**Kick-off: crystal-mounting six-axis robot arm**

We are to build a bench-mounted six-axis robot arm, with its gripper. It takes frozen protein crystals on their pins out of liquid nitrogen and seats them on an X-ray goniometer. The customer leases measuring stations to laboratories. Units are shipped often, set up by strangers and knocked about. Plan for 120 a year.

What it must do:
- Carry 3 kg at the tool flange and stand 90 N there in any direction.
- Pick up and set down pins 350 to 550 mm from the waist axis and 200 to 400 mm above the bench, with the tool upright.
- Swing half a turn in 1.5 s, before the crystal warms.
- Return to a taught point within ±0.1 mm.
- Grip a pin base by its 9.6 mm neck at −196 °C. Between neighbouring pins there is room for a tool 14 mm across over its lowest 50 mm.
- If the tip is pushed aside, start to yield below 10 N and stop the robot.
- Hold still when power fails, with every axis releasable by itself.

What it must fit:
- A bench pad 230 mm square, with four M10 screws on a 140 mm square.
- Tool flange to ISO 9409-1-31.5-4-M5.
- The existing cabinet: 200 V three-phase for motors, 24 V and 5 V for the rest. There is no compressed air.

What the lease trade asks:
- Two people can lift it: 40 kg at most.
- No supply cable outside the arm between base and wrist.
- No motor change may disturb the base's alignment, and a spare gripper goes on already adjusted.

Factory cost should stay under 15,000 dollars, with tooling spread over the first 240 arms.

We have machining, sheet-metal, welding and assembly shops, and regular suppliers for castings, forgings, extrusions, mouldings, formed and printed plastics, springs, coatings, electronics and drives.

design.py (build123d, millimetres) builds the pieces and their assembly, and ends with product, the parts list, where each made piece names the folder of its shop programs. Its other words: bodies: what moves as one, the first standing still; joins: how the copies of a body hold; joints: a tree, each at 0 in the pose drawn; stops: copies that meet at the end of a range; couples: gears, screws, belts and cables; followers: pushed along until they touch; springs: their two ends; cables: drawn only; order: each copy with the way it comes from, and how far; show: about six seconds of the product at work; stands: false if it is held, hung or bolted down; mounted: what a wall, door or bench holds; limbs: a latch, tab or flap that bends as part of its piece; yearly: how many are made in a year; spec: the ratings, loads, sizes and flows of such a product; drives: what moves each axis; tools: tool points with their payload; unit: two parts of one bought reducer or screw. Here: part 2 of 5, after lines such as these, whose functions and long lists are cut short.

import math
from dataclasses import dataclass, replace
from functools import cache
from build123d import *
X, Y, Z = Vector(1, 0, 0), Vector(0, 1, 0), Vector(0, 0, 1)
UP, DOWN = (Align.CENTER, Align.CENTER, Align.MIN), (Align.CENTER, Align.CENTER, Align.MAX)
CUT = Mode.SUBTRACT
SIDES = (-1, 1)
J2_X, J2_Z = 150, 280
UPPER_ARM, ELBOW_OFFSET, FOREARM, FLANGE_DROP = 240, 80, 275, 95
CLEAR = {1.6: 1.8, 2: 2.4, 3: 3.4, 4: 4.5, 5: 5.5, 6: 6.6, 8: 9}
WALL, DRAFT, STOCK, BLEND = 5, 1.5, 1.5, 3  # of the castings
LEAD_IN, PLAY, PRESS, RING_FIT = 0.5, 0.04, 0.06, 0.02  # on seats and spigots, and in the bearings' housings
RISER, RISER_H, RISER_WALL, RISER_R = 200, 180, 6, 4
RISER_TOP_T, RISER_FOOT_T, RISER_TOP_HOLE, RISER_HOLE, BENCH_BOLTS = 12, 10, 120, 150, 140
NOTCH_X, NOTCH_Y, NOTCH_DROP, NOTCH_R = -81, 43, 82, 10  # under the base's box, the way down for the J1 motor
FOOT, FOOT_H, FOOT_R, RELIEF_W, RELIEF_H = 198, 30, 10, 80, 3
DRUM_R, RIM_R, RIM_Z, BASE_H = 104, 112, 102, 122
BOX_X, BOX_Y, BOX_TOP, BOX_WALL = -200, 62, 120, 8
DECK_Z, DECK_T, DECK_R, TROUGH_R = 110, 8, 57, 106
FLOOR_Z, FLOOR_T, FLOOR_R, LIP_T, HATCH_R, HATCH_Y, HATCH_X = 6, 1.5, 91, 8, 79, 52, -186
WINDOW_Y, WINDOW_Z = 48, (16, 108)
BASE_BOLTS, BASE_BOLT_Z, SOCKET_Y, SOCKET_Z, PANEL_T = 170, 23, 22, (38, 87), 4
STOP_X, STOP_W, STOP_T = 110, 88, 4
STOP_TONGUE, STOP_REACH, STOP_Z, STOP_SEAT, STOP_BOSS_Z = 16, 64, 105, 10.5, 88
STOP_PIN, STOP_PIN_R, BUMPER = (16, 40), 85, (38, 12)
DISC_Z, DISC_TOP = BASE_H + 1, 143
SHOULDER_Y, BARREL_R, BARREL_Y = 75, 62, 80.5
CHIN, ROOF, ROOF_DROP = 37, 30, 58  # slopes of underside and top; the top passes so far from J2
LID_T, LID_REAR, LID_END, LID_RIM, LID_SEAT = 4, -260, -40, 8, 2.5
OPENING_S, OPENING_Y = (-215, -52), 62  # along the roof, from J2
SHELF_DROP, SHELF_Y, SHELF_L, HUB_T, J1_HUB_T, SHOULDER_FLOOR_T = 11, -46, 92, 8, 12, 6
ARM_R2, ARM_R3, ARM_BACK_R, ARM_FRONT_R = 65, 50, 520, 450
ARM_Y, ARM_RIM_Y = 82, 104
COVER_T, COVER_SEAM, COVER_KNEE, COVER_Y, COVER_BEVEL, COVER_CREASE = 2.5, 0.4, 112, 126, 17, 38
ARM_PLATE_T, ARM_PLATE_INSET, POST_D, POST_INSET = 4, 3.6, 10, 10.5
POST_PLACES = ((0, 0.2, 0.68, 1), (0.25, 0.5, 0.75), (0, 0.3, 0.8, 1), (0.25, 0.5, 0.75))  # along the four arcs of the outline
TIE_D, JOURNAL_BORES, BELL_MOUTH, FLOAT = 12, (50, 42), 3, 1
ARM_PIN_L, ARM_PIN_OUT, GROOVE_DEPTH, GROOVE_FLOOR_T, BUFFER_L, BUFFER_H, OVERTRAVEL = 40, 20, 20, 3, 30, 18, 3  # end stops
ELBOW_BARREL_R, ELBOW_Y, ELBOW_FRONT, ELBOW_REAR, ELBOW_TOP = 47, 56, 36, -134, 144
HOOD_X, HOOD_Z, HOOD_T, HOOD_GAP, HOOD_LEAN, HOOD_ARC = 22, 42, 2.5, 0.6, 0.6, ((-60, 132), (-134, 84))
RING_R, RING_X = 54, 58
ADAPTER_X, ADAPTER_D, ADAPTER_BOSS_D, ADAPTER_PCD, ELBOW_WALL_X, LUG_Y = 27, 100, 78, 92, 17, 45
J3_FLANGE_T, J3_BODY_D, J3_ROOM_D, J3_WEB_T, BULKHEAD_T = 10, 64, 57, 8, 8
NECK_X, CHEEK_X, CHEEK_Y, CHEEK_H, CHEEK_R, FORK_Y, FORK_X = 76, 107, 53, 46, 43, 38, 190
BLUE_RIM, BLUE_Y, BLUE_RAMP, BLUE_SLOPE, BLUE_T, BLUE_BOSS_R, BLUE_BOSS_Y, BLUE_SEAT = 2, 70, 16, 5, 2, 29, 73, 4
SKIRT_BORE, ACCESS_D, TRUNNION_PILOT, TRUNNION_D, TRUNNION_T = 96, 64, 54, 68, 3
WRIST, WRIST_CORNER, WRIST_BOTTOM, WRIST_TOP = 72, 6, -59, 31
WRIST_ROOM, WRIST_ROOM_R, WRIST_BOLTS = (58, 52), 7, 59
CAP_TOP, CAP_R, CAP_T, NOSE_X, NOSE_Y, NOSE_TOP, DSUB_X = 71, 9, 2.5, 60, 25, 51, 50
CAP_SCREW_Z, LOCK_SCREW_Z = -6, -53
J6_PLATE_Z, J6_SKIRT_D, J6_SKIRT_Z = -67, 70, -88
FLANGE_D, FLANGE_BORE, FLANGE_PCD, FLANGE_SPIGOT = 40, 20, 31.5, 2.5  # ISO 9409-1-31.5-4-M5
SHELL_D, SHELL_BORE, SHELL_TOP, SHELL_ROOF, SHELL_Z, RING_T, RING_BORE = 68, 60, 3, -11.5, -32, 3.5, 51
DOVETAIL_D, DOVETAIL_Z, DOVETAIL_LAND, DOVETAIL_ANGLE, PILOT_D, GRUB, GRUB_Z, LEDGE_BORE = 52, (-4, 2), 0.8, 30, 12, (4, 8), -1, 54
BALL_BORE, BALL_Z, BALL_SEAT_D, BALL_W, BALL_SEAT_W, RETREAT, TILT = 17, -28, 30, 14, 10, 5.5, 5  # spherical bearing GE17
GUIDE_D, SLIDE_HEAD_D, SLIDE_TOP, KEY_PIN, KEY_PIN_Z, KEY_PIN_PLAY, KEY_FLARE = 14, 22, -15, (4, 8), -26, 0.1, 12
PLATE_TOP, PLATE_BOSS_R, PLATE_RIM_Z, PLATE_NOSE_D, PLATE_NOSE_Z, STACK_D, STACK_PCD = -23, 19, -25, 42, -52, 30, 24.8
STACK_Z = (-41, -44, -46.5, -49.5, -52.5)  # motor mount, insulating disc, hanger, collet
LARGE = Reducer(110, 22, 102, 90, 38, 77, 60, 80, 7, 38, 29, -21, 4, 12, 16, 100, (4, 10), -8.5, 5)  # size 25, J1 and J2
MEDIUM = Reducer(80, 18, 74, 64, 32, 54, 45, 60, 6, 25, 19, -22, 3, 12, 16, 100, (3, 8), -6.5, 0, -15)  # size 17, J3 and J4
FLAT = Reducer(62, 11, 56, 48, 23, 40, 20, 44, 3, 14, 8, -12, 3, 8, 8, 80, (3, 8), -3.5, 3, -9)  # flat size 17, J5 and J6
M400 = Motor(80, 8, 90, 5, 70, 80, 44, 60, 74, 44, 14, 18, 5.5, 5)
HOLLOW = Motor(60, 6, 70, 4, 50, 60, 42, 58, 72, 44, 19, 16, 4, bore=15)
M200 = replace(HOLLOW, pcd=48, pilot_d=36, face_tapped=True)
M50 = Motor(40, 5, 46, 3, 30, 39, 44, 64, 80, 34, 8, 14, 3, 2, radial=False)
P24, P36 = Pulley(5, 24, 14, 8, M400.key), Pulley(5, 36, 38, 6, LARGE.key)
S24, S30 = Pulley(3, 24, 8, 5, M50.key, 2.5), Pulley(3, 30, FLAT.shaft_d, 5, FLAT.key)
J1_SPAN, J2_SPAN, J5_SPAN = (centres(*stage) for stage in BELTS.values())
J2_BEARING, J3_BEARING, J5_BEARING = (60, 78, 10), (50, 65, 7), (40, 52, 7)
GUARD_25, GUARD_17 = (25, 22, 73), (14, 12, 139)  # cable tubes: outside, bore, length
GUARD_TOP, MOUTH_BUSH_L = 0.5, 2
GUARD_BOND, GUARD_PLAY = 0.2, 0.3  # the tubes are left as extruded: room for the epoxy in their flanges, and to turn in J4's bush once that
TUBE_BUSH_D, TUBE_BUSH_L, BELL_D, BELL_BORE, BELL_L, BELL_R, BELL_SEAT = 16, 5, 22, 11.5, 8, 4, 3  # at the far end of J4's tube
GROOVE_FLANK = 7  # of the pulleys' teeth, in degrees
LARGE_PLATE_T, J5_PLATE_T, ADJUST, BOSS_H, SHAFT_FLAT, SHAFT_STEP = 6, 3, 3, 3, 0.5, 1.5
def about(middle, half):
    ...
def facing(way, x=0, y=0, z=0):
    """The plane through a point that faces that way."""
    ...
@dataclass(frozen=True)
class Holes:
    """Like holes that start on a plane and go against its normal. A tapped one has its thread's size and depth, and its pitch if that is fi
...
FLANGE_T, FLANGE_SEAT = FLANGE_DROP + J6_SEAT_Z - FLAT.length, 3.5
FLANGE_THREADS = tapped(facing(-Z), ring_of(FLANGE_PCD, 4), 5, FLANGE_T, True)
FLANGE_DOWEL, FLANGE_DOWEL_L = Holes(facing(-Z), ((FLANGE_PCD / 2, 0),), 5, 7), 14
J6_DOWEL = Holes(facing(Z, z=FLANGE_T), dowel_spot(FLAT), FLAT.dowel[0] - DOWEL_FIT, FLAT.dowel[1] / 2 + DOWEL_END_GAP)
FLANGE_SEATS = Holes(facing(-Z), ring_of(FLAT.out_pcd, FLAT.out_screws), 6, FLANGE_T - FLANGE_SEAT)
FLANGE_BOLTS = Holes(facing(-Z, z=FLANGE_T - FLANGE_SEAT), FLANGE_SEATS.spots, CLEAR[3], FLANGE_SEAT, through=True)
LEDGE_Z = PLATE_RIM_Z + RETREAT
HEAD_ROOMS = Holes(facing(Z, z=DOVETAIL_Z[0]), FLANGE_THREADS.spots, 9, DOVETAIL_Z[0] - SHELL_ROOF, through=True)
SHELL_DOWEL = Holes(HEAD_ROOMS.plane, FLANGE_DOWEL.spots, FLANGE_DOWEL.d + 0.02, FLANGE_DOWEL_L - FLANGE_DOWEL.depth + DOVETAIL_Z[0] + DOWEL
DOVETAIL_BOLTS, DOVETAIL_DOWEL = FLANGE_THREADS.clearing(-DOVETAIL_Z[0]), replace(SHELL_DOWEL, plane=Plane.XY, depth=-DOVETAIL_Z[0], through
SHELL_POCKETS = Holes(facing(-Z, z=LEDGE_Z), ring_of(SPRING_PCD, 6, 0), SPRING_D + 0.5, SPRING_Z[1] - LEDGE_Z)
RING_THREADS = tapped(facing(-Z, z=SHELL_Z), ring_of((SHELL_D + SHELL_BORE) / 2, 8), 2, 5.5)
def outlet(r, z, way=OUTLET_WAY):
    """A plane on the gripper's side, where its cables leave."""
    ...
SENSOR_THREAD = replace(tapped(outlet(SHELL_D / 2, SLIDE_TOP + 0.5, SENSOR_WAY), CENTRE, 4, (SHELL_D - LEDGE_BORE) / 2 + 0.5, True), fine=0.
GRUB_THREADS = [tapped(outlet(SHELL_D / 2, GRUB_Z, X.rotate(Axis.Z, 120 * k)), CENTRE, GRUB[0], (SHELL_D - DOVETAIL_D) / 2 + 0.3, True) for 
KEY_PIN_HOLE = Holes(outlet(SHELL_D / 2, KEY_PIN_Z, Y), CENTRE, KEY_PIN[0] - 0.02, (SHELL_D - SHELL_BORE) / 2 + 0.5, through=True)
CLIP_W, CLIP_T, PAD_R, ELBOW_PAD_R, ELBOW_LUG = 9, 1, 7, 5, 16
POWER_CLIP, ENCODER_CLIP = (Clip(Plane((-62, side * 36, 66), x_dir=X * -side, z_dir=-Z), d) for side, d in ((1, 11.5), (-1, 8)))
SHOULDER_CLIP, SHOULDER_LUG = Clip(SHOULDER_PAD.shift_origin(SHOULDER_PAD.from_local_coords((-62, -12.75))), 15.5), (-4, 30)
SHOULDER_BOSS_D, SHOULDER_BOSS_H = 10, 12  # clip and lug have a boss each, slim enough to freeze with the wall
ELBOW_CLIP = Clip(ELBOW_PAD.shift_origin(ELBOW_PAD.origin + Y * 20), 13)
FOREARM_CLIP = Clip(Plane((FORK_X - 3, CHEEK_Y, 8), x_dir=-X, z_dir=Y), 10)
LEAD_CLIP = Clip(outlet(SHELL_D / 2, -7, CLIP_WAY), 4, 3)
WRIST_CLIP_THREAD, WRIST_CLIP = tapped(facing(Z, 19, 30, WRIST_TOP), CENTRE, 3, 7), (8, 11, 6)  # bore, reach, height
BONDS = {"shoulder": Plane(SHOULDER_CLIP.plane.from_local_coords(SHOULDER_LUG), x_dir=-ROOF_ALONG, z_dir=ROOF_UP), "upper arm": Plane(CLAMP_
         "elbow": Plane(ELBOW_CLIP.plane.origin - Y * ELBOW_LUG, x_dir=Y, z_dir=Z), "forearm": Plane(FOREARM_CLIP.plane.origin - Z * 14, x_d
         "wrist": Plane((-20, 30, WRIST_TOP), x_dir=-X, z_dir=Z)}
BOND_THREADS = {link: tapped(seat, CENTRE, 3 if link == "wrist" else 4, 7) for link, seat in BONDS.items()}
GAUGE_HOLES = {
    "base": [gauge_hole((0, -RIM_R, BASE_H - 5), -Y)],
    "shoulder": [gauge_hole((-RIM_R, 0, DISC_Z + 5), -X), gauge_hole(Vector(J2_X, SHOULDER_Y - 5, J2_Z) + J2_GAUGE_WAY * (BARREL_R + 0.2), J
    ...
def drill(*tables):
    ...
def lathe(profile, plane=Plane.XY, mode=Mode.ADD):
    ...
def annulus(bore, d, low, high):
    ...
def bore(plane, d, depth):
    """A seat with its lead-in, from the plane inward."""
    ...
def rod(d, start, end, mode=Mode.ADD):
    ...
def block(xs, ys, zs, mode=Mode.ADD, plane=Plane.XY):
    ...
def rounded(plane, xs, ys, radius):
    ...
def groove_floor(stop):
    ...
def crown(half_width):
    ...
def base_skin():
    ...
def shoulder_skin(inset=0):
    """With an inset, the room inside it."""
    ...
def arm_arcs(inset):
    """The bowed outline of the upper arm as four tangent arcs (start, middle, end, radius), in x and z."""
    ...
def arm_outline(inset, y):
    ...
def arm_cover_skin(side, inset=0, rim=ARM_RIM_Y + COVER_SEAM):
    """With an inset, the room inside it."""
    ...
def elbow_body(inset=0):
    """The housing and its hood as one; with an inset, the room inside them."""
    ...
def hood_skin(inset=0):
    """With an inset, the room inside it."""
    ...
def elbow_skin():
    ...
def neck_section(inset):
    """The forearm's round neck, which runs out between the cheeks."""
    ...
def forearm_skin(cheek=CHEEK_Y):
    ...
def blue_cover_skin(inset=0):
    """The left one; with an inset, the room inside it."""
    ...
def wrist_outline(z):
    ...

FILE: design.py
@cache
def cap_skin(inset=0):
    """With an inset, the room inside it."""
    with BuildPart() as skin:
        extrude(rounded(Plane.XY.offset(WRIST_TOP), *[about(0, WRIST / 2 - inset)] * 2, CAP_R + 1 - inset), CAP_TOP - WRIST_TOP - inset)
        fillet(skin.faces().sort_by(Axis.Z)[-1].edges(), CAP_R - inset)
        block((0, NOSE_X - inset), about(0, NOSE_Y - inset), (WRIST_TOP + inset, NOSE_TOP - inset))
    return skin.part


# ---------------------------------------------------------------- Riser and base

def riser_window():
    return rounded(Plane.YZ.offset(RISER / 2 - RISER_WALL - 1), about(0, NOTCH_Y), (RISER_H - NOTCH_DROP, RISER_H + NOTCH_R), NOTCH_R)


def motor_notch(z, gap=0):
    return rounded(Plane.XY.offset(z), (BOX_X, NOTCH_X - gap), about(0, NOTCH_Y - gap), NOTCH_R - gap)


def make_riser_tube():
    with BuildPart() as part:
        with BuildSketch():
            RectangleRounded(RISER, RISER, RISER_R)
            Rectangle(RISER - 2 * RISER_WALL, RISER - 2 * RISER_WALL, mode=CUT)
        extrude(amount=RISER_H - RISER_TOP_T)
        extrude(riser_window(), 2 * RISER_WALL, mode=CUT)
    return part.part


def make_riser_top():
    with BuildPart() as part:
        with BuildSketch():
            RectangleRounded(RISER, RISER, RISER_R)
            Circle(RISER_TOP_HOLE / 2, mode=CUT)
        extrude(amount=-RISER_TOP_T)
        extrude(motor_notch(0), -RISER_TOP_T, mode=CUT)
        drill(BASE_THREADS, RISER_DOWELS)
    return part.part


RISER_FOOT = RISER - 2 * RISER_WALL - 0.4


def make_riser_foot():
    with BuildPart() as part:
        with BuildSketch():
            RectangleRounded(RISER_FOOT, RISER_FOOT, RISER_R)
            Circle(RISER_HOLE / 2, mode=CUT)
        extrude(amount=RISER_FOOT_T)
        drill(BENCH_THREADS)
    return part.part


def keyhole(z, radius, half_width, rear):
    """The drum's circle with the box's strip behind it."""
    with BuildSketch(Plane.XY.offset(z)) as outline:
        Circle(radius)
        with Locations((rear / 2, 0)):
            RectangleRounded(-rear, 2 * half_width, 5)
    return outline.sketch


@cache
def base_room(stock=0):
    """What the core leaves in the base; stock stays on the faces that are machined."""
    low, deck, pads = FLOOR_Z + LIP_T, DECK_Z - DECK_T, J1_PLATE_THREADS.plane.origin.Z - STOCK
    with BuildPart() as room:
        rod(2 * (DRUM_R - WALL), (0, 0, low), (0, 0, deck))
        block((-FOOT, FOOT / 2 - WALL), about(0, FOOT / 2 - WALL), (low, deck), Mode.INTERSECT)
        with BuildPart():
            extrude(rounded(Plane.XY.offset(low), (BOX_X + BOX_WALL, 0), about(0, BOX_Y - WALL), 3), BOX_TOP - WALL - low)
            rod(2 * RIM_R, (0, 0, deck), (0, 0, BASE_H), CUT)
        for spot in J1_PLATE_THREADS.mouths:
            side = math.copysign(1, spot.Y)
            extrude(rounded(Plane.XY.offset(pads), about(spot.X, 6), (spot.Y - side * 6, side * (BOX_Y + 9)), 5), BASE_H, mode=CUT)
        bar = EARTH_BAR_THREADS.plane.origin
        extrude(rounded(Plane.XY.offset(bar.Z), about(bar.X, 6), (bar.Y - EARTH_BAR[1] / 2 - 2, BOX_Y + 9), 5), BASE_H, mode=CUT)
        for clip in (POWER_CLIP, ENCODER_CLIP):
            rod(2 * PAD_R, clip.plane.origin, clip.plane.origin + Z * BASE_H, CUT)
        extrude(rounded(Plane.XY.offset(STOP_BOSS_Z), (STOP_REACH - 5, RIM_R), about(0, STOP_TONGUE / 2 + 2), 5), BASE_H, mode=CUT)
        extrude(keyhole(low, HATCH_R, HATCH_Y, HATCH_X), -low - 4)
        rod(2 * (FLOOR_R + 1 - stock), (0, 0, FLOOR_Z - stock), (0, 0, -4))
        extrude(rounded(PANEL.offset(-4), about(0, WINDOW_Y), WINDOW_Z, 5), BOX_WALL + 6)
        lathe([(0, deck), (LARGE.pilot_d / 2 - stock, deck), (LARGE.pilot_d / 2 - stock, DECK_Z + stock), (DECK_R - stock, DECK_Z + stock), (DECK_R + 2, DECK_Z - 2),
               (TROUGH_R - 2, DECK_Z - 2), (TROUGH_R, DECK_Z), (TROUGH_R, BASE_H + 4), (0, BASE_H + 4)])
    return room.part


def stop_slot():
    return rounded(Plane.XY.offset(STOP_Z), (STOP_REACH - 5.5, RIM_R + 12), about(0, STOP_TONGUE / 2 + 0.05), 5.5)


def make_base():
    with BuildPart() as part:
        add(base_skin())
        add(base_room(), mode=CUT)
        bore(J1_SEAT, LARGE.pilot_d, DECK_T)
        block(about(0, M400.size / 2), about(0, J1_PLATE_Y + 0.2), (0, STOCK + 1), CUT, J1_PLATE_THREADS.plane)
        block(about(0, FOOT), about(0, RELIEF_W / 2), (0, RELIEF_H), CUT)
        block(about(0, RELIEF_W / 2), about(0, FOOT), (0, RELIEF_H), CUT)
        extrude(keyhole(0, FLOOR_R + 1, BOX_Y + 1, BOX_X - 9), FLOOR_Z, mode=CUT)
        block((STOP_X, RIM_R + 9), about(0, STOP_W), (RIM_Z - 9, BASE_H), CUT)
        extrude(stop_slot(), BASE_H - STOP_Z, mode=CUT)
        drill(BASE_BOLT_HOLES, BASE_BOLT_SEATS, BASE_DOWELS, J1_CASE, J1_PLATE_THREADS, FLOOR_THREADS, BOX_COVER_THREADS, PANEL_THREADS, STOP_THREADS)
        drill(TONGUE_THREADS, EARTH_BAR_THREADS, POWER_CLIP.thread, ENCODER_CLIP.thread, *GAUGE_HOLES["base"])
    return part.part


def make_floor_cover():
    with BuildPart() as part:
        extrude(keyhole(FLOOR_Z, FLOOR_R, BOX_Y, -RISER / 2), -FLOOR_T)
        extrude(motor_notch(FLOOR_Z), -FLOOR_T, mode=CUT)
        drill(FLOOR_THREADS.clearing(FLOOR_T))
    return part.part


def make_box_cover():
    """It comes off behind the riser, its tongue through the notch. With the robot standing, the J1 belt is then set at the motor's plate, or the motor let down off that plate."""
    with BuildPart() as part:
        extrude(rounded(Plane.XY.offset(FLOOR_Z), (BOX_X, -RISER / 2 - 1), about(0, BOX_Y), 2), -FLOOR_T)
        extrude(motor_notch(FLOOR_Z, 1), -FLOOR_T)
        drill(BOX_COVER_THREADS.clearing(FLOOR_T))
    return part.part


def make_connector_plate():
    with BuildPart() as part:
        extrude(rounded(PANEL, about(0, BOX_Y - 2), (FLOOR_Z + 2, BOX_TOP - 3), 3), -PANEL_T)
        drill(*(Holes(PANEL, ((SOCKET_Y, z),), shell[0], PANEL_T) for z, shell in zip(SOCKET_Z, SHELLS)))
        drill(PANEL_THREADS.clearing(PANEL_T), SOCKET_THREADS, BOARD_THREADS, EARTH_THREAD)
    return part.part


def make_stop_block():
    """Its tongue is sunk in the deck and bolted down where the bumper strikes it."""
    with BuildPart() as part:
        block((STOP_X, STOP_X + STOP_T), about(0, STOP_W / 2), (RIM_Z, BASE_H))
        block((STOP_REACH, STOP_X), about(0, STOP_TONGUE / 2), (STOP_Z, BASE_H))
        drill(STOP_THREADS.clearing(STOP_T), TONGUE_THREADS.clearing(STOP_SEAT), TONGUE_SEATS)
    return part.part


def motor_plate(outline, motor, slots, screw, thickness):
    """A plate that a motor hangs on; its slots let the belt be tightened."""
    with BuildPart() as part:
        with BuildSketch():
            add(outline)
            Circle(motor.pilot_d / 2 + 0.1, mode=CUT)
            with Locations(*slots):
                SlotCenterToCenter(ADJUST, CLEAR[screw], mode=CUT)
        extrude(amount=thickness)
        drill(motor_threads(motor, Plane.XY, thickness))
    return part.part


def make_j1_motor_plate():
    return motor_plate(rounded(Plane.XY, about(0, M400.size / 2), about(0, J1_PLATE_Y), 5), M400, J1_PLATE_SLOTS, 4, LARGE_PLATE_T)


def board_blank(size, spots):
    with BuildPart() as part:
        extrude(rounded(Plane.XY, about(0, size[0] / 2), about(0, size[1] / 2), 2), BOARD_T)
        drill(Holes(Plane.XY.offset(BOARD_T), spots, 3.2, BOARD_T))
    return part.part


def make_encoder_board():
    return board_blank(BASE_BOARD, BASE_BOARD_HOLES)


# ---------------------------------------------------------------- Pieces that the joints share

def pulley_profile(p):
    r, hole, end = p.r, p.bore / 2, p.width + p.hub
    hub = [(hole + 2, p.width), (hole + 2, end)] if p.hub else []
    return [(hole + 0.3, 0), (r + 2.5, 0), (r + 2.5, p.flange), (r, p.flange), (r, p.width), *hub, (hole + 0.3, end), (hole, end - 0.3), (hole, 0.3)]


def groove_side(p):
    """The +y side of the groove on +x: where the root's arc meets the flank, the flank the tip's arc, and that the tip circle."""
    along = X.rotate(Axis.Z, GROOVE_FLANK)
    across = Z.cross(along)
    foot = X * (p.r - p.groove_depth + p.root_r) + across * p.root_r
    beside = foot + across * p.tip_r
    flank = math.sqrt((p.r - p.tip_r) ** 2 - beside.dot(across) ** 2) - beside.dot(along)
    return foot, foot + along * flank, (beside + along * flank).normalized() * p.r


def toothed_outline(p):
    upper = groove_side(p)
    lower = [Vector(spot.X, -spot.Y) for spot in upper]
    with BuildSketch() as outline:
        with BuildLine():
            for k in range(p.teeth):
                tip_in, flank_in, foot_in, foot_out, flank_out, tip_out = (spot.rotate(Axis.Z, 360 * k / p.teeth) for spot in (*reversed(lower), *upper))
                RadiusArc(tip_in, flank_in, -p.tip_r)
                Line(flank_in, foot_in)
                RadiusArc(foot_in, foot_out, p.root_r)
                Line(foot_out, flank_out)
                RadiusArc(flank_out, tip_out, -p.tip_r)
                RadiusArc(tip_out, tip_in.rotate(Axis.Z, 360 / p.teeth), -p.r)
        make_face()
    return outline.sketch


def make_pulley(p):
    """The key carries the torque; the set screw, opposite it, holds the pulley against the shaft's shoulder."""
    teeth = toothed_outline(p)
    with BuildPart() as part:
        lathe(pulley_profile(p))
        with BuildSketch(Plane.XY.offset(p.flange)):
            Circle(p.r + 1)
            add(teeth, mode=CUT)
        extrude(amount=p.width, mode=CUT)
        block((0, p.keyway), about(0, p.key / 2), (0, p.width + p.hub), CUT)
        drill(set_screw_hole(p))
    return part.part


def make_motor_pulley():
    return make_pulley(P24)


def make_large_pulley():
    return make_pulley(P36)


def make_wrist_motor_pulley():
    return make_pulley(S24)


def make_wrist_pulley():
    return make_pulley(S30)


def guard_flange_profile(unit, guard, hub):
    """Bonded into the hub of the driven link, z = 0 on the hub's inner face; the tube is bonded in from one end, held square in a jig, and a bush for the cables from the other."""
    r, low, seat, top = unit.boss_d / 2 - 0.05, BOSS_H + 0.5 - hub, (guard[0] + GUARD_BOND) / 2, GUARD_TOP + MOUTH_BUSH_L
    return [(seat + 0.3, low), (r - LEAD_IN, low), (r, low + LEAD_IN), (r, 0), (r + 1.5, 0), (r + 1.5, top), (seat + 0.3, top), (seat, top - 0.3), (seat, low + 0.3)]


LARGE_GUARD_FLANGE, SMALL_GUARD_FLANGE = guard_flange_profile(LARGE, GUARD_25, J1_HUB_T), guard_flange_profile(MEDIUM, GUARD_17, MEDIUM_HUB_T)


def turned(profile, *holes):
    with BuildPart() as part:
        lathe(profile)
        drill(*holes)
    return part.part


def make_large_guard_flange():
    return turned(LARGE_GUARD_FLANGE)


def make_small_guard_flange():
    return turned(SMALL_GUARD_FLANGE)


def make_large_guard_tube():
    return turned(annulus(GUARD_25[1], GUARD_25[0], -GUARD_25[2], 0))


def make_small_guard_tube():
    return turned(annulus(GUARD_17[1], GUARD_17[0], -GUARD_17[2], 0))


# ---------------------------------------------------------------- Shoulder

J2_AXIS, J1_FACE_D = facing(Y, J2_X, 0, J2_Z), LARGE.out_d + 4


@cache
def shoulder_room(stock=0):
    """What the core leaves in the shoulder; stock stays on the faces that are machined."""
    ledge, seat, ring = J2_SEAT_Y + HUB_T, BARREL_Y - J2_BEARING[2], (J2_BEARING[1] - RING_FIT) / 2
    with BuildPart() as room:
        add(shoulder_skin(WALL))
        low, high = HUB_Z - STOCK, HUB_Z + J1_HUB_T + STOCK  # the floor thins from the hub to the wall
        lathe([(0, low), (J1_FACE_D / 2 + 1, low), (RIM_R, HUB_Z + 1.5), (RIM_R, HUB_Z + 1.5 + SHOULDER_FLOOR_T), (J1_FACE_D / 2 + 1, high), (0, high)], mode=CUT)
        if not stock:
            rod(J1_FACE_D, (0, 0, low), (0, 0, HUB_Z))
            rod(J1_FACE_D, (0, 0, HUB_Z + J1_HUB_T), (0, 0, high))
        rod(2.5 * STOP_PIN[0], (-STOP_PIN_R - 4, 0, DISC_Z), (-STOP_PIN_R - 4, 0, high), CUT)
        with Locations(SHOULDER_CLIP.plane, BONDS["shoulder"]):
            Cylinder(SHOULDER_BOSS_D / 2, SHOULDER_BOSS_H, align=DOWN, mode=CUT)
        rod(2 * BARREL_R, (J2_X, -BARREL_Y, J2_Z), (J2_X, ledge, J2_Z), CUT)
        rod(2 * BARREL_R, (J2_X, END_WALL_Y, J2_Z), (J2_X, BARREL_Y, J2_Z), CUT)
        block((-2 * J2_X, LID_END + WALL), about(0, RIM_R), (-LID_RIM, 20), CUT, ROOF_PLANE)
        extrude(rounded(ROOF_PLANE.offset(-LID_RIM - 1), OPENING_S, about(0, OPENING_Y), 10), 24)
        block(about(-J2_SPAN, SHELF_L / 2), (-SHOULDER_Y, SHELF_Y), (-SHELF_DROP - HUB_T, -SHELF_DROP + stock), CUT, ROOF_PLANE)
        block(about(-J2_SPAN, SHELF_L / 2), (-SHOULDER_Y, -OPENING_Y), (-SHELF_DROP, 0), CUT, ROOF_PLANE)
        rod(LARGE.boss_d - 2 * stock, (0, 0, HUB_Z - 9), (0, 0, high + 4))
        lathe([(0, -BARREL_Y - 4), (LARGE.d / 2 + 1 - stock, -BARREL_Y - 4), (LARGE.d / 2 + 1 - stock, J2_SEAT_Y - stock), (LARGE.pilot_d / 2 - stock, J2_SEAT_Y - stock),
               (LARGE.pilot_d / 2 - stock, ledge + 1), (0, ledge + 1)], J2_AXIS)
        lathe([(0, END_WALL_Y - 1), (J2_BEARING[1] / 2 - 4, END_WALL_Y - 1), (J2_BEARING[1] / 2 - 4, seat + stock), (ring - stock, seat + stock),
               (ring - stock, BARREL_Y + 4), (0, BARREL_Y + 4)], J2_AXIS)
    return room.part


def make_shoulder():
    with BuildPart() as part:
        add(shoulder_skin())
        block((-2 * J2_X, LID_END), about(0, SHOULDER_Y + 1), (0, 20), CUT, ROOF_PLANE)
        add(shoulder_room(), mode=CUT)
        bore(facing(-Z, z=HUB_Z), LARGE.boss_d, J1_HUB_T)
        bore(J2_SEAT, LARGE.pilot_d, HUB_T)
        bore(J2_FACE, J2_BEARING[1] - RING_FIT, J2_BEARING[2])
        extrude(groove_floor(J2_STOP), GROOVE_DEPTH, mode=CUT)
        drill(J1_BOLTS, J1_DOWEL, J2_CASE, STOP_PIN_HOLE, LID_THREADS, SHELF_THREADS, SHOULDER_CLIP.thread, BOND_THREADS["shoulder"], *GAUGE_HOLES["shoulder"])
    return part.part


def lid_recess():
    with BuildPart() as recess:
        for rear, front, corner in ((LID_REAR, OPENING_S[1], 50), (OPENING_S[0], LID_END - 3.5, 6)):
            extrude(rounded(ROOF_PLANE, (rear, front), about(0, OPENING_Y - 4), corner), LID_T - 2, taper=20)
    return recess.part


def make_shoulder_lid():
    with BuildPart() as part:
        add(shoulder_skin())
        extrude(rounded(ROOF_PLANE, (-2 * J2_X, LID_END - 0.5), about(0, SHOULDER_Y), 3), 20, taper=2, mode=Mode.INTERSECT)
        add(lid_recess(), mode=CUT)
        drill(LID_THREADS.clearing(LID_SEAT), Holes(ROOF_PLANE.offset(2 * LID_T), LID_THREADS.spots, 9, 2 * LID_T - LID_SEAT))
    return part.part


BRACKET_W, BRACKET_LEG = 84, 90
BRACKET_UP, BRACKET_OUT = ROOF_DROP - LID_T - SHELF_DROP, J2_MOTOR.origin.Y + OPENING_Y - 1.5
BRACKET_SLOTS = tuple((s + J2_SPAN, J2_MOTOR.origin.Y - y) for s, y in SHELF_THREADS.spots)

def make_j2_motor_bracket():
    """A length of angle. The motor hangs on z = 0; the foot, at -y, lies on the shoulder's shelf."""
    with BuildPart() as part:
        with BuildSketch(Plane.YZ):
            with Locations((-BRACKET_UP - LARGE_PLATE_T, 0)):
                Rectangle(BRACKET_LEG, LARGE_PLATE_T, align=Align.MIN)
                Rectangle(LARGE_PLATE_T, BRACKET_OUT, align=Align.MIN)
        extrude(amount=BRACKET_W / 2, both=True)
        with BuildSketch(Plane.XZ.offset(BRACKET_UP)):
            with Locations(*BRACKET_SLOTS):
                SlotCenterToCenter(ADJUST, CLEAR[SHELF_THREADS.d])
        extrude(amount=LARGE_PLATE_T, mode=CUT)
        bore(facing(-Z), M400.pilot_d, LARGE_PLATE_T)
        drill(motor_threads(M400, Plane.XY, LARGE_PLATE_T))
    return part.part


# ---------------------------------------------------------------- Upper arm

# Both reducers are bolted to the right arm. The left arm steadies the far ends of J2 and J3 and carries the harness;
# a plate closes each into a box, and a rod on each axis ties the two together
POSTS, POST_ROOTS = ([ThreePointArc(*arc[:3]) @ place for arc, places in zip(arm_arcs(inset), POST_PLACES) for place in places] for inset in (POST_INSET, 0))
POST_THREADS = {side: tapped(facing(Y * side, y=side * ARM_RIM_Y), tuple((post.X, -side * post.Y) for post in POSTS), 4, 10) for side in SIDES}
SCREW_POSTS = [(post, root, POST_D) for post, root in zip(POSTS, POST_ROOTS)]
PIN_POSTS = [(Vector(0, -J2_STOP.r), Vector(0, -ARM_R2), J2_STOP.pin + 8), (Vector(0, UPPER_ARM + J3_STOP.r), Vector(0, UPPER_ARM + ARM_R3), J3_STOP.pin + 8)]
JOURNALS = tuple(zip((0, UPPER_ARM), (J2_BEARING, J3_BEARING), JOURNAL_BORES))
J3_FACE_D = MEDIUM.out_d - 2


def arm_tub(side, stock, posts):
    """One side of the upper arm, open toward its cover; the posts for its plate grow out of the wall."""
    top = ARM_RIM_Y + 2 * STOCK
    with BuildPart() as tub:
        loft([arm_outline(crown(y - ARM_RIM_Y), side * y) for y in (ARM_Y, ARM_RIM_Y + stock)], ruled=True)
        fillet(tub.faces().sort_by(Axis((0, 0, 0), Y * side))[0].edges(), 2)
        with BuildPart(mode=CUT) as room:
            loft([arm_outline(WALL - 1 + 1.5 * crown(ARM_RIM_Y - y), side * y) for y in (ARM_Y + WALL, top)], ruled=True)
            fillet(room.faces().sort_by(Axis((0, 0, 0), Y * side))[0].edges(), 3)
            with BuildSketch(Plane.XZ.offset(-side * top)):
                for post, root, d in posts:
                    SlotCenterPoint(root, post, d)
            extrude(amount=top - ARM_Y, dir=-Y * side, taper=-DRAFT, mode=CUT)
    return tub.part


def trunnion_profile(bearing, stock):
    """A journal on the arm's inner face, z = 0 there. The bearing's inner ring slides on it, clear of its shoulder."""
    r, step, end = (bearing[0] - PLAY) / 2 + stock, ARM_Y - BARREL_Y - FLOAT + stock, ARM_Y - BARREL_Y + bearing[2] + stock
    if stock:
        return [(0, -1), (r + 3.4, -1), (r + 3, step), (r + 0.5, step), (r, end), (0, end)]
    return [(0, -1), (r + 2.5, -1), (r + 2.5, step), (r, step), (r, end - LEAD_IN), (r - LEAD_IN, end), (0, end)]


def left_arm_blank(stock=0):
    with BuildPart() as blank:
        add(arm_tub(1, stock, SCREW_POSTS + PIN_POSTS))
        for z, bearing, _ in JOURNALS:
            lathe(trunnion_profile(bearing, stock), facing(-Y, 0, ARM_Y, z))
    return blank.part


def make_left_arm():
    with BuildPart() as part:
        add(left_arm_blank())
        for z, _, d in JOURNALS:
            lathe([(0, 0), (d / 2 + BELL_MOUTH, 0), (d / 2, -BELL_MOUTH), (d / 2, -30), (0, -30)], facing(Y, 0, ARM_Y + WALL, z), CUT)
        drill(POST_THREADS[1], CLAMP_THREADS, *ARM_PIN_HOLES, *GAUGE_HOLES["upper arm"])
    return part.part


def right_arm_blank(stock=0):
    with BuildPart() as blank:
        add(arm_tub(-1, stock, SCREW_POSTS))
        for bolts, unit in ((J2_BOLTS, LARGE), (J3_BOLTS, MEDIUM)):
            seat, r = bolts.plane.offset(STOCK), unit.out_d / 2 + 6
            lathe([(0, 0), (r, 0), (r + 1, ARM_Y + 2 + seat.origin.Y), (0, ARM_Y + 2 + seat.origin.Y)], seat)
    return blank.part


RIGHT_HUBS = ((J2_BOLTS, J2_DOWEL, LARGE, LARGE.out_d), (J3_BOLTS, J3_DOWEL, MEDIUM, J3_FACE_D))


def make_right_arm():
    with BuildPart() as part:
        add(right_arm_blank())
        for bolts, dowel_hole, unit, face_d in RIGHT_HUBS:
            output = dowel_hole.plane
            drill(Holes(bolts.plane.offset(STOCK), CENTRE, face_d, STOCK))
            bore(output.offset(-ARM_Y - output.origin.Y), unit.out_d + 2, -ARM_Y - output.origin.Y)
            bore(output, unit.boss_d, bolts.depth)
            drill(bolts, dowel_hole)
        drill(POST_THREADS[-1])
    return part.part


def make_arm_plate():
    """As it lies on the left arm. Its edge locates the cover."""
    with BuildPart() as part:
        extrude(arm_outline(ARM_PLATE_INSET, ARM_RIM_Y), ARM_PLATE_T, dir=Y)
        drill(POST_THREADS[1].clearing(ARM_PLATE_T), Holes(POST_THREADS[1].plane.offset(ARM_PLATE_T), COVER_HOLES[1].spots, 8.2, ARM_PLATE_T))
    return part.part


def arm_cover(side):
    with BuildPart() as part:
        add(arm_cover_skin(side))
        add(arm_cover_skin(side, COVER_T, ARM_RIM_Y - 1), mode=CUT)
        drill(COVER_HOLES[side])
    return part.part


def make_left_arm_cover():
    return arm_cover(1)


def make_right_arm_cover():
    return arm_cover(-1)


def buffer(stop):
    """Urethane, 60 Shore D. The pin meets its flat face, on +x; its round back lies in the groove's end."""
    with BuildPart() as part:
        with BuildSketch():
            with BuildLine(mode=Mode.PRIVATE):
                path = CenterArc((0, 0), stop.r, -5, 5 + stop.turn(BUFFER_L - stop.buffer / 2))
            SlotArc(path, stop.buffer)
            Rectangle(2 * stop.r, 2 * stop.r, align=Align.MIN, mode=Mode.INTERSECT)
        extrude(amount=BUFFER_H / 2, both=True)
    return part.part


def make_j2_buffer():
    return buffer(J2_STOP)


def make_j3_buffer():
    return buffer(J3_STOP)


TIE_RELIEF, TIE_RELIEF_D = 2.5, 6.4
TIE_HALF = [(TIE_D / 2, ARM_RIM_Y - LEAD_IN), (TIE_D / 2 - LEAD_IN, ARM_RIM_Y), (TIE_RELIEF_D / 2, ARM_RIM_Y), (TIE_RELIEF_D / 2, ARM_RIM_Y + TIE_RELIEF), (4, ARM_RIM_Y + TIE_RELIEF),
            (4, TIE_END - 0.6), (3.4, TIE_END), (0, TIE_END)]
TIE_ROD = [*((r, -z) for r, z in reversed(TIE_HALF)), *TIE_HALF]
TIE_THREADS = [tapped(facing(Z * side, z=side * TIE_END), CENTRE, 4, 7) for side in SIDES]


def make_tie_rod():
    return turned(TIE_ROD, *TIE_THREADS)


# ---------------------------------------------------------------- Elbow

J3_SKIRT_D = MEDIUM.d + 1


def hood_space(gap, mode):
    block((2 * ELBOW_REAR, HOOD_X - gap), about(0, ELBOW_Y + 0.01), (HOOD_Z + gap, 2 * ELBOW_TOP), mode)


@cache
def elbow_room(stock=0):
    """What the core leaves in the elbow, and the space under the hood; stock stays on the faces that are machined."""
    front, seat, inside, ring = J3_CASE.plane.origin.Y, BARREL_Y - J3_BEARING[2], ELBOW_BARREL_R - WALL + 0.5, (J3_BEARING[1] - RING_FIT) / 2
    back = front + BULKHEAD_T
    with BuildPart() as room:
        add(elbow_body(WALL))
        lathe([(0, back), (inside + 1, back), (inside + crown(BARREL_Y), 0), (inside, END_WALL_Y), (0, END_WALL_Y)], facing(Y))
        rod(2 * ELBOW_BARREL_R + 1, (0, -BARREL_Y, 0), (0, back, 0), CUT)
        block((-ELBOW_PAD_R, ELBOW_LUG + ELBOW_PAD_R), about(0, ELBOW_PAD_R), (-24, 0), CUT, ELBOW_CLIP.plane)
        lathe([(0, ELBOW_WALL_X), (RING_R - 2, ELBOW_WALL_X), (RING_R - 2, HOOD_X + 1), (RING_R + 1, HOOD_X + 1), (RING_R + 1, RING_X), (0, RING_X)], facing(X, z=ELBOW_OFFSET), CUT)
        with BuildPart():
            block((2 * ELBOW_REAR, HOOD_X), about(0, ELBOW_Y + 9), (HOOD_Z, 2 * ELBOW_TOP))
            rod(2 * ELBOW_BARREL_R + 4, (0, -BARREL_Y, 0), (0, back, 0), CUT)
            rod(2 * ELBOW_BARREL_R + 4, (0, ELBOW_Y - WALL, 0), (0, BARREL_Y, 0), CUT)
            rod(2 * RING_R - 4, (ELBOW_WALL_X, 0, ELBOW_OFFSET), (RING_X, 0, ELBOW_OFFSET), CUT)
        for side in SIDES:
            top, low, rear = ((side * LUG_Y, side * y) for y in LUG_TOPS)
            (top_x, top_z), (low_x, low_z), (rear_x, rear_z) = HOOD_SPOTS
            block((top_x - 6, HOOD_X + 9), top, (top_z - 8, top_z + 5), CUT)
            block((low_x - 6, HOOD_X + 9), low, (HOOD_Z - 8, low_z + 5), CUT)
            block(about(rear_x, 4), rear, (HOOD_Z - 12, rear_z + 3.5), CUT)
        lathe([(0, -BARREL_Y - 4), (J3_SKIRT_D / 2 - stock, -BARREL_Y - 4), (J3_SKIRT_D / 2 - stock, front - stock), (J3_BODY_D / 2 - stock, front - stock),
               (J3_BODY_D / 2 - stock, back + 1), (0, back + 1)], facing(Y))
        lathe([(0, END_WALL_Y - 1), (J3_BEARING[1] / 2 - 3, END_WALL_Y - 1), (J3_BEARING[1] / 2 - 3, seat + stock), (ring - stock, seat + stock),
               (ring - stock, BARREL_Y + 4), (0, BARREL_Y + 4)], facing(Y))
        lathe([(0, ELBOW_WALL_X - 1), (ADAPTER_BOSS_D / 2 - stock, ELBOW_WALL_X - 1), (ADAPTER_BOSS_D / 2 - stock, ADAPTER_X + stock), (ADAPTER_D / 2 + 0.25 - stock, ADAPTER_X + stock),
               (ADAPTER_D / 2 + 0.25 - stock, RING_X + 4), (0, RING_X + 4)], facing(X, z=ELBOW_OFFSET))
    return room.part


def make_elbow():
    with BuildPart() as part:
        add(elbow_skin())
        add(elbow_room(), mode=CUT)
        bore(J3_CASE.plane, J3_BODY_D, BULKHEAD_T)
        bore(J3_FACE, J3_BEARING[1] - RING_FIT, J3_BEARING[2])
        extrude(groove_floor(J3_STOP), GROOVE_DEPTH, mode=CUT)
        bore(ADAPTER_THREADS.plane, ADAPTER_BOSS_D, ADAPTER_X - ELBOW_WALL_X)
        drill(J3_CASE, ADAPTER_THREADS, *HOOD_THREADS, ELBOW_CLIP.thread, BOND_THREADS["elbow"], *GAUGE_HOLES["elbow"])
    return part.part


def hood_blank():
    with BuildPart() as part:
        add(hood_skin())
        add(hood_skin(HOOD_T), mode=CUT)
        hood_space(HOOD_GAP, Mode.INTERSECT)
        rod(2 * (ARM_R3 + HOOD_GAP), (0, -BARREL_Y, 0), (0, BARREL_Y, 0), CUT)
    return part.part


def make_elbow_hood():
    with BuildPart() as part:
        add(hood_blank())
        drill(*HOOD_HOLES)
    return part.part


J3_BODY_R, J3_WEB_Z = (J3_BODY_D - PLAY) / 2, HOLLOW_MOTOR_Z + J3_WEB_T
J3_ADAPTER = [(M200.pilot_d / 2 + LEAD_IN, HOLLOW_MOTOR_Z), (J3_BODY_R - LEAD_IN, HOLLOW_MOTOR_Z), (J3_BODY_R, HOLLOW_MOTOR_Z + LEAD_IN), (J3_BODY_R, -J3_FLANGE_T),
              (MEDIUM.d / 2 - 0.25, -J3_FLANGE_T), (MEDIUM.d / 2 - 0.25, 0), (MEDIUM.pilot_d / 2 + LEAD_IN, 0), (MEDIUM.pilot_d / 2, -LEAD_IN), (MEDIUM.pilot_d / 2, -MEDIUM.pilot - 1),
              (J3_ROOM_D / 2, -MEDIUM.pilot - 1), (J3_ROOM_D / 2, J3_WEB_Z), (M200.pilot_d / 2, J3_WEB_Z), (M200.pilot_d / 2, HOLLOW_MOTOR_Z + LEAD_IN)]


def make_j3_adapter():
    """It joins motor and reducer into one cartridge, which goes into the elbow's barrel from the right."""
    return turned(J3_ADAPTER, *J3_ADAPTER_HOLES, J3_KEY_HOLE)


ADAPTER = [(HOLLOW.pilot_d / 2 + LEAD_IN, HOLLOW_MOTOR_Z), (ADAPTER_BOSS_D / 2 - LEAD_IN, HOLLOW_MOTOR_Z), ((ADAPTER_BOSS_D - PLAY) / 2, HOLLOW_MOTOR_Z + LEAD_IN), ((ADAPTER_BOSS_D - PLAY) / 2, -ADAPTER_T),
           (ADAPTER_D / 2 - LEAD_IN, -ADAPTER_T), (ADAPTER_D / 2 - LEAD_IN, 0), (MEDIUM.pilot_d / 2 + LEAD_IN, 0), (MEDIUM.pilot_d / 2, -LEAD_IN), (MEDIUM.pilot_d / 2, -MEDIUM.pilot - 1),
           (HOLLOW.pilot_d / 2, -MEDIUM.pilot - 1), (HOLLOW.pilot_d / 2, HOLLOW_MOTOR_Z + LEAD_IN)]


def make_j4_adapter():
    return turned(ADAPTER, *ADAPTER_HOLES, ADAPTER_KEY_HOLE)


TUBE_SEAT_R, TUBE_BUSH_R = (GUARD_17[0] + GUARD_PLAY) / 2, (TUBE_BUSH_D + PRESS) / 2
TUBE_BUSH = [(BELL_BORE / 2, -BELL_L), (BELL_D / 2, -BELL_L), (BELL_D / 2, 0), (TUBE_BUSH_R, 0), (TUBE_BUSH_R, TUBE_BUSH_L - 0.3), (TUBE_BUSH_R - 0.3, TUBE_BUSH_L), (TUBE_SEAT_R + 0.3, TUBE_BUSH_L),
             (TUBE_SEAT_R, TUBE_BUSH_L - 0.3), (TUBE_SEAT_R, -BELL_SEAT), (BELL_BORE / 2, -BELL_SEAT)]


def make_tube_bush():
    """In the back of the J4 motor it carries the guard tube's far end. Its bell, narrower than the tube, stands still with the elbow's clip: the harness lies on that, clear of the turning rim."""
    with BuildPart() as part:
        lathe(TUBE_BUSH)
        fillet(part.faces().sort_by(Axis.Z)[0].inner_wires()[0].edges(), BELL_R)
    return part.part


# ---------------------------------------------------------------- Forearm

@cache
def forearm_room(stock=0):
    """What the core leaves in the forearm and between its cheeks; stock stays on the faces that are machined."""
    hub, ledge = FOREARM_HUB_X + MEDIUM_HUB_T, J5_SEAT_Y + FLAT.flange
    with BuildPart() as room:
        revolve(neck_section(WALL), Axis.X)
        block((0, FOREARM), about(0, CHEEK_Y - 7), about(0, RING_R), Mode.INTERSECT)
        extrude(rounded(Plane.YZ.offset(CHEEK_X + 4), about(0, CHEEK_Y - 7), about(0, CHEEK_R - 4), 14), FORK_X - 10 - CHEEK_X)
        extrude(rounded(Plane.XY.offset(-RING_R), (FORK_X, FOREARM + RING_R + 9), about(0, FORK_Y), 6), 2 * RING_R)
        rod(MEDIUM.out_d - 2, (hub - 1, 0, 0), (hub + stock, 0, 0), CUT)
        lathe([(0, RING_X - 4), (SKIRT_BORE / 2 - stock, RING_X - 4), (SKIRT_BORE / 2 - stock, FOREARM_HUB_X - stock), (MEDIUM.boss_d / 2 - stock, FOREARM_HUB_X - stock),
               (MEDIUM.boss_d / 2 - stock, hub + 9), (0, hub + 9)], facing(X))
        rod(ACCESS_D, (FORK_X - 9, 0, 0), (FORK_X + 1, 0, 0))
        for side, (xs, half) in zip(SIDES, (MOTOR_WINDOW, CABLE_WINDOW)):
            extrude(rounded(facing(Y * side, y=side * (CHEEK_Y + 4)), xs, about(0, half), 4), -14)
            extrude(rounded(facing(Y * side, y=side * (CHEEK_Y + 4)), CHEEK_POCKET[0], about(0, CHEEK_POCKET[1]), 8), -12, taper=3)
        lathe([(0, -CHEEK_Y - 4), (FLAT.d / 2 - stock, -CHEEK_Y - 4), (FLAT.d / 2 - stock, ledge - stock), (FLAT.out_d / 2 + 1 - stock, ledge - stock), (FLAT.out_d / 2 + 1 - stock, 0),
               (TRUNNION_PILOT / 2 - stock, 0), (TRUNNION_PILOT / 2 - stock, CHEEK_Y + 4), (0, CHEEK_Y + 4)], facing(Y, FOREARM))
    return room.part


def make_forearm():
    with BuildPart() as part:
        add(forearm_skin())
        add(forearm_room(), mode=CUT)
        bore(facing(-X, FOREARM_HUB_X), MEDIUM.boss_d, MEDIUM_HUB_T)
        bore(facing(-Y, FOREARM, -CHEEK_Y), FLAT.d, CHEEK_Y + J5_SEAT_Y + FLAT.flange)
        bore(TRUNNION_THREADS.plane, TRUNNION_PILOT, CHEEK_Y - FORK_Y)
        drill(J4_BOLTS, J4_DOWEL, J5_CASE, J5_PLATE_THREADS, TRUNNION_THREADS, *BLUE_THREADS.values(), FOREARM_CLIP.thread, BOND_THREADS["forearm"], *GAUGE_HOLES["forearm"])
    return part.part


@cache
def blue_cover_room():
    """Its inside, less the bosses round the four screws."""
    with BuildPart() as room:
        add(blue_cover_skin(BLUE_T))
        for x, z in BLUE_SPOTS:
            extrude(rounded(facing(Y, y=CHEEK_Y), about(x, 4.8), (z - math.copysign(4.8, z), z + math.copysign(9, z)), 4.6), BLUE_Y - CHEEK_Y, taper=-2, mode=CUT)
    return room.part


def make_forearm_cover():
    with BuildPart() as part:
        add(blue_cover_skin())
        add(blue_cover_room(), mode=CUT)
        for x, z in BLUE_SPOTS:
            extrude(rounded(facing(Y, y=CHEEK_Y + BLUE_SEAT), about(x, 3.2), (z - math.copysign(3.2, z), z + math.copysign(9, z)), 3.1), BLUE_Y - CHEEK_Y, taper=-2, mode=CUT)
        drill(BLUE_THREADS[1].clearing(BLUE_SEAT))
    return part.part


def make_j5_motor_plate():
    return motor_plate(rounded(Plane.XY, about(0, M50.size / 2 + 1), about(0, 33), 4), M50, J5_PLATE_SLOTS, 3, J5_PLATE_T)


TRUNNION_END, TRUNNION_STEP, TRUNNION_R, TRUNNION_BORE = WRIST / 2 - J5_BEARING[2] - CHEEK_Y, WRIST / 2 + FLOAT - CHEEK_Y, (J5_BEARING[0] - PLAY) / 2, 32
TRUNNION = [(TRUNNION_BORE / 2 + 1, TRUNNION_END), (TRUNNION_R - LEAD_IN, TRUNNION_END), (TRUNNION_R, TRUNNION_END + LEAD_IN), (TRUNNION_R, TRUNNION_STEP),
            (J5_BEARING[0] / 2 + 1.5, TRUNNION_STEP), (J5_BEARING[0] / 2 + 1.5, FORK_Y - CHEEK_Y), (TRUNNION_PILOT / 2 - LEAD_IN, FORK_Y - CHEEK_Y), ((TRUNNION_PILOT - PLAY) / 2, FORK_Y - CHEEK_Y + LEAD_IN),
            ((TRUNNION_PILOT - PLAY) / 2, 0), (TRUNNION_D / 2, 0), (TRUNNION_D / 2, TRUNNION_T), (TRUNNION_BORE / 2 + 7, TRUNNION_T), (TRUNNION_BORE / 2, TRUNNION_T - 9), (TRUNNION_BORE / 2, TRUNNION_END + 1)]
TRUNNION_HOLES = replace(TRUNNION_THREADS, plane=Plane.XY).clearing(TRUNNION_T)


def make_j5_trunnion():
    return turned(TRUNNION, TRUNNION_HOLES)


# ---------------------------------------------------------------- Wrist

def make_wrist_housing():
    with BuildPart() as part:
        extrude(wrist_outline(WRIST_BOTTOM), WRIST_TOP - WRIST_BOTTOM)
        extrude(rounded(Plane.XY.offset(WRIST_BOTTOM), *(about(0, size / 2) for size in WRIST_ROOM), WRIST_ROOM_R), WRIST_TOP - WRIST_BOTTOM, mode=CUT)
        bore(J6_PLATE_THREADS.plane, FLAT.d, J6_MOTOR.origin.Z - WRIST_BOTTOM + 1)
        bore(facing(-Y, y=-WRIST / 2), FLAT.out_d + 2, WRIST / 2 + WRIST_HUB_Y)
        bore(facing(-Y, y=WRIST_HUB_Y), FLAT.boss_d, WRIST_HUB_T)
        bore(facing(Y, y=WRIST / 2), J5_BEARING[1] - RING_FIT, J5_BEARING[2])
        rod(J5_BEARING[1] - 4, (0, 0, 0), (0, WRIST / 2, 0), CUT)
        drill(J5_BOLTS, J5_DOWEL, J6_PLATE_THREADS, LOCK_HOLE, *CAP_HOLES.values(), WRIST_CLIP_THREAD, BOND_THREADS["wrist"], *GAUGE_HOLES["wrist"])
    return part.part


def make_wrist_cap():
    inner = WRIST_ROOM[0] / 2 - 0.2
    with BuildPart() as part:
        add(cap_skin())
        add(cap_skin(CAP_T), mode=CUT)
        for side in SIDES:  # tongues that reach down into the housing
            block((side * (inner - 6), side * inner), about(0, 6), (CAP_SCREW_Z - 6, WRIST_TOP + 4))
            block((side * inner, side * (WRIST / 2 - 1)), about(0, 6), (WRIST_TOP, WRIST_TOP + 4))
            drill(replace(CAP_HOLES[side], d=2.3, depth=WRIST_WALL + 7))
        for spot in WRIST_BOARD_PILOTS.mouths:
            rod(7, spot, (spot.X, spot.Y, CAP_TOP - 1.5))
        for spot in DSUB_HOLES.mouths:  # traps for the screwlocks' nuts
            rod(9, spot, spot + Z * (CAP_T + 2))
            with BuildSketch(Plane(spot + Z * CAP_T)):
                RegularPolygon(DSUB_NUT[0] / 2 + 0.15, 6, major_radius=False)
            extrude(amount=2, mode=CUT)
        block(about(DSUB_X, DSUB_CUTOUT[0] / 2), about(0, DSUB_CUTOUT[1] / 2), (WRIST_TOP, WRIST_TOP + 10), CUT)
        drill(DSUB_HOLES, WRIST_BOARD_PILOTS)
    return part.part


def make_gripper_board():
    return board_blank(WRIST_BOARD, WRIST_BOARD_HOLES)


J6_PLATE_SEATS = Holes(facing(-Z, z=J6_PLATE_Z), J6_PLATE_THREADS.spots, 6, WRIST_BOTTOM - J6_PLATE_Z - J6_PLATE_SEAT)


J6_TOP, J6_SPIGOT_R, J6_BLANK_R, J6_PILOT_Z = J6_SEAT_Z - J6_MOTOR_Z, (FLAT.d - PLAY) / 2, 48, J6_SEAT_Z + FLAT.pilot + 0.5
J6_HOUSING = [(FLAT.d / 2 + 1, J6_SKIRT_Z), (J6_SKIRT_D / 2, J6_SKIRT_Z), (J6_SKIRT_D / 2, J6_PLATE_Z), (J6_BLANK_R, J6_PLATE_Z), (J6_BLANK_R, WRIST_BOTTOM), (J6_SPIGOT_R, WRIST_BOTTOM),
              (J6_SPIGOT_R, J6_TOP - LEAD_IN), (J6_SPIGOT_R - LEAD_IN, J6_TOP), (M50.pilot_d / 2 + LEAD_IN, J6_TOP), (M50.pilot_d / 2, J6_TOP - LEAD_IN), (M50.pilot_d / 2, J6_PILOT_Z),
              (FLAT.pilot_d / 2, J6_PILOT_Z), (FLAT.pilot_d / 2, J6_SEAT_Z + LEAD_IN), (FLAT.pilot_d / 2 + LEAD_IN, J6_SEAT_Z), (FLAT.d / 2 + 0.5, J6_SEAT_Z), (FLAT.d / 2 + 0.5, J6_SKIRT_Z + LEAD_IN)]


def make_j6_housing():
    with BuildPart() as part:
        lathe(J6_HOUSING)
        extrude(wrist_outline(J6_SKIRT_Z), J6_TOP - J6_SKIRT_Z, mode=Mode.INTERSECT)
        drill(J6_CASE, J6_MOTOR_THREADS, J6_PLATE_THREADS.clearing(J6_PLATE_SEAT), J6_PLATE_SEATS, LOCK_THREAD)
    return part.part


TOOL_FLANGE = [(FLANGE_BORE / 2 + LEAD_IN, 0), (FLANGE_D / 2 - LEAD_IN, 0), ((FLANGE_D - PLAY) / 2, LEAD_IN), ((FLANGE_D - PLAY) / 2, FLANGE_SPIGOT), (FLAT.out_d / 2, FLANGE_SPIGOT),
               (FLAT.out_d / 2, FLANGE_T), (FLANGE_BORE / 2 + LEAD_IN, FLANGE_T), (FLANGE_BORE / 2, FLANGE_T - LEAD_IN), (FLANGE_BORE / 2, LEAD_IN)]


def make_tool_flange():
    return turned(TOOL_FLANGE, FLANGE_THREADS, FLANGE_DOWEL, FLANGE_SEATS, FLANGE_BOLTS, J6_DOWEL)


# ---------------------------------------------------------------- Gripper and its collision mount

def dovetail_r(z):
    return DOVETAIL_D / 2 - 0.1 - (z - DOVETAIL_Z[0] - DOVETAIL_LAND) * math.tan(math.radians(DOVETAIL_ANGLE))


TOOL_ADAPTER = [(PILOT_D / 2 + LEAD_IN, DOVETAIL_Z[0]), (DOVETAIL_D / 2 - 0.4, DOVETAIL_Z[0]), (DOVETAIL_D / 2 - 0.1, DOVETAIL_Z[0] + 0.3), (DOVETAIL_D / 2 - 0.1, DOVETAIL_Z[0] + DOVETAIL_LAND),
                (dovetail_r(DOVETAIL_Z[1]), DOVETAIL_Z[1]), (FLANGE_D / 2 + LEAD_IN, DOVETAIL_Z[1]), (FLANGE_D / 2, DOVETAIL_Z[1] - LEAD_IN), (FLANGE_D / 2, 0), (PILOT_D / 2, 0),
                (PILOT_D / 2, DOVETAIL_Z[0] + LEAD_IN)]


def make_tool_adapter():
    """It stays on the robot's flange (ISO 9409-1-31.5-4-M5), inside the back shell. The guide shaft's end centres the gripper in it, and the flange's dowel clocks both."""
    return turned(TOOL_ADAPTER, DOVETAIL_BOLTS, DOVETAIL_DOWEL)


SLIDE_STOP = SLIDE_TOP + RETREAT

BACK_SHELL = [(GUIDE_D / 2, SLIDE_STOP + 0.3), (GUIDE_D / 2 + 0.3, SLIDE_STOP), (SLIDE_HEAD_D / 2 + 1, SLIDE_STOP), (SLIDE_HEAD_D / 2 + 1, SHELL_ROOF), (LEDGE_BORE / 2, SHELL_ROOF),
              (LEDGE_BORE / 2, LEDGE_Z), (SHELL_BORE / 2, LEDGE_Z), (SHELL_BORE / 2, SHELL_Z), (SHELL_D / 2, SHELL_Z), (SHELL_D / 2, SHELL_TOP - 1), (SHELL_D / 2 - 1, SHELL_TOP),
              (DOVETAIL_D / 2 + LEAD_IN, SHELL_TOP), (DOVETAIL_D / 2, SHELL_TOP - LEAD_IN), (DOVETAIL_D / 2, DOVETAIL_Z[0]), (GUIDE_D / 2, DOVETAIL_Z[0])]


def make_back_shell():
    """The ledge in its bore stops the tool plate's rim all round, however the plate tilts and retreats, 1 mm before anything reaches the sensor."""
    return turned(BACK_SHELL, HEAD_ROOMS, SHELL_DOWEL, SHELL_POCKETS, RING_THREADS, SENSOR_THREAD, *GRUB_THREADS, KEY_PIN_HOLE, LEAD_CLIP.thread, *GAUGE_HOLES["flange"])


GUIDE_END = BALL_Z - BALL_W / 2
GUIDE_SHAFT = [(0, GUIDE_END), (GUIDE_D / 2 - LEAD_IN, GUIDE_END), ((GUIDE_D - PLAY) / 2, GUIDE_END + LEAD_IN), ((GUIDE_D - PLAY) / 2, SLIDE_STOP + 0.1), ((GUIDE_D + PRESS) / 2, SLIDE_STOP + 0.5),
               ((GUIDE_D + PRESS) / 2, DOVETAIL_Z[0] - 0.1), ((PILOT_D - PLAY) / 2, DOVETAIL_Z[0] - 0.1), ((PILOT_D - PLAY) / 2, -0.2 - LEAD_IN), (PILOT_D / 2 - LEAD_IN, -0.2), (0, -0.2)]


def make_guide_shaft():
    return turned(GUIDE_SHAFT)


SLIDE_NECK, SLIDE_R = BALL_Z + BALL_W / 2, (BALL_BORE + RING_FIT) / 2
SLIDE_BUSH = [(GUIDE_D / 2, GUIDE_END), (SLIDE_R - LEAD_IN, GUIDE_END), (SLIDE_R, GUIDE_END + LEAD_IN), (SLIDE_R, SLIDE_NECK), (SLIDE_HEAD_D / 2, SLIDE_NECK), (SLIDE_HEAD_D / 2, SLIDE_TOP),
              (GUIDE_D / 2 + LEAD_IN, SLIDE_TOP), (GUIDE_D / 2, SLIDE_TOP - LEAD_IN)]


def make_slide_bush():
    """Pressed into the ball, it slides on the guide shaft and does not tilt."""
    return turned(SLIDE_BUSH)


RETAINING_RING = annulus(RING_BORE, SHELL_D, SHELL_Z - RING_T, SHELL_Z)


def make_retaining_ring():
    return turned(RETAINING_RING, RING_THREADS.clearing(RING_T))


BALL_SEAT_Z, PLATE_BORE = about(BALL_Z, BALL_SEAT_W / 2), 19.8
TOOL_PLATE = [(STACK_D / 2 + 0.3, PLATE_NOSE_Z), (PLATE_NOSE_D / 2, PLATE_NOSE_Z), (PLATE_NOSE_D / 2, PLATE_NOSE_Z + 5), (RING_BORE / 2 - 1.2, SHELL_Z - 4), (RING_BORE / 2 - 1.2, SHELL_Z),
              (SHELL_BORE / 2 - 0.75, SHELL_Z), (SHELL_BORE / 2 - 0.75, PLATE_RIM_Z), (PLATE_BOSS_R, PLATE_RIM_Z), (PLATE_BOSS_R, PLATE_TOP), (BALL_SEAT_D / 2 + 0.3, PLATE_TOP),
              ((BALL_SEAT_D - PRESS) / 2, PLATE_TOP - 0.3), ((BALL_SEAT_D - PRESS) / 2, BALL_SEAT_Z[0]), (BALL_SEAT_D / 2 - 3.2, BALL_SEAT_Z[0]), (PLATE_BORE / 2, BALL_SEAT_Z[0] - 3.2),
              (PLATE_BORE / 2, STACK_Z[0]), (STACK_D / 2, STACK_Z[0]), (STACK_D / 2, PLATE_NOSE_Z + 0.3)]


def key_pin_slot():
    """Its floor, which looks outward; it is open above and below the rim."""
    half, throat, top, low = (KEY_PIN[0] + KEY_PIN_PLAY) / 2, KEY_PIN_Z - 0.3, PLATE_RIM_Z + 3, SHELL_Z - 3
    wide = half + (throat - low) * math.tan(math.radians(KEY_FLARE))
    with BuildSketch(outlet(SHELL_D / 2 - KEY_PIN[1] - 0.4, 0, Y)) as outline:
        with BuildLine():
            Polyline((top, half), (throat, half), (low, wide), (low, -wide), (throat, -half), (top, -half), close=True)
        make_face()
        fillet(outline.vertices(), 1.7)
    return outline.sketch
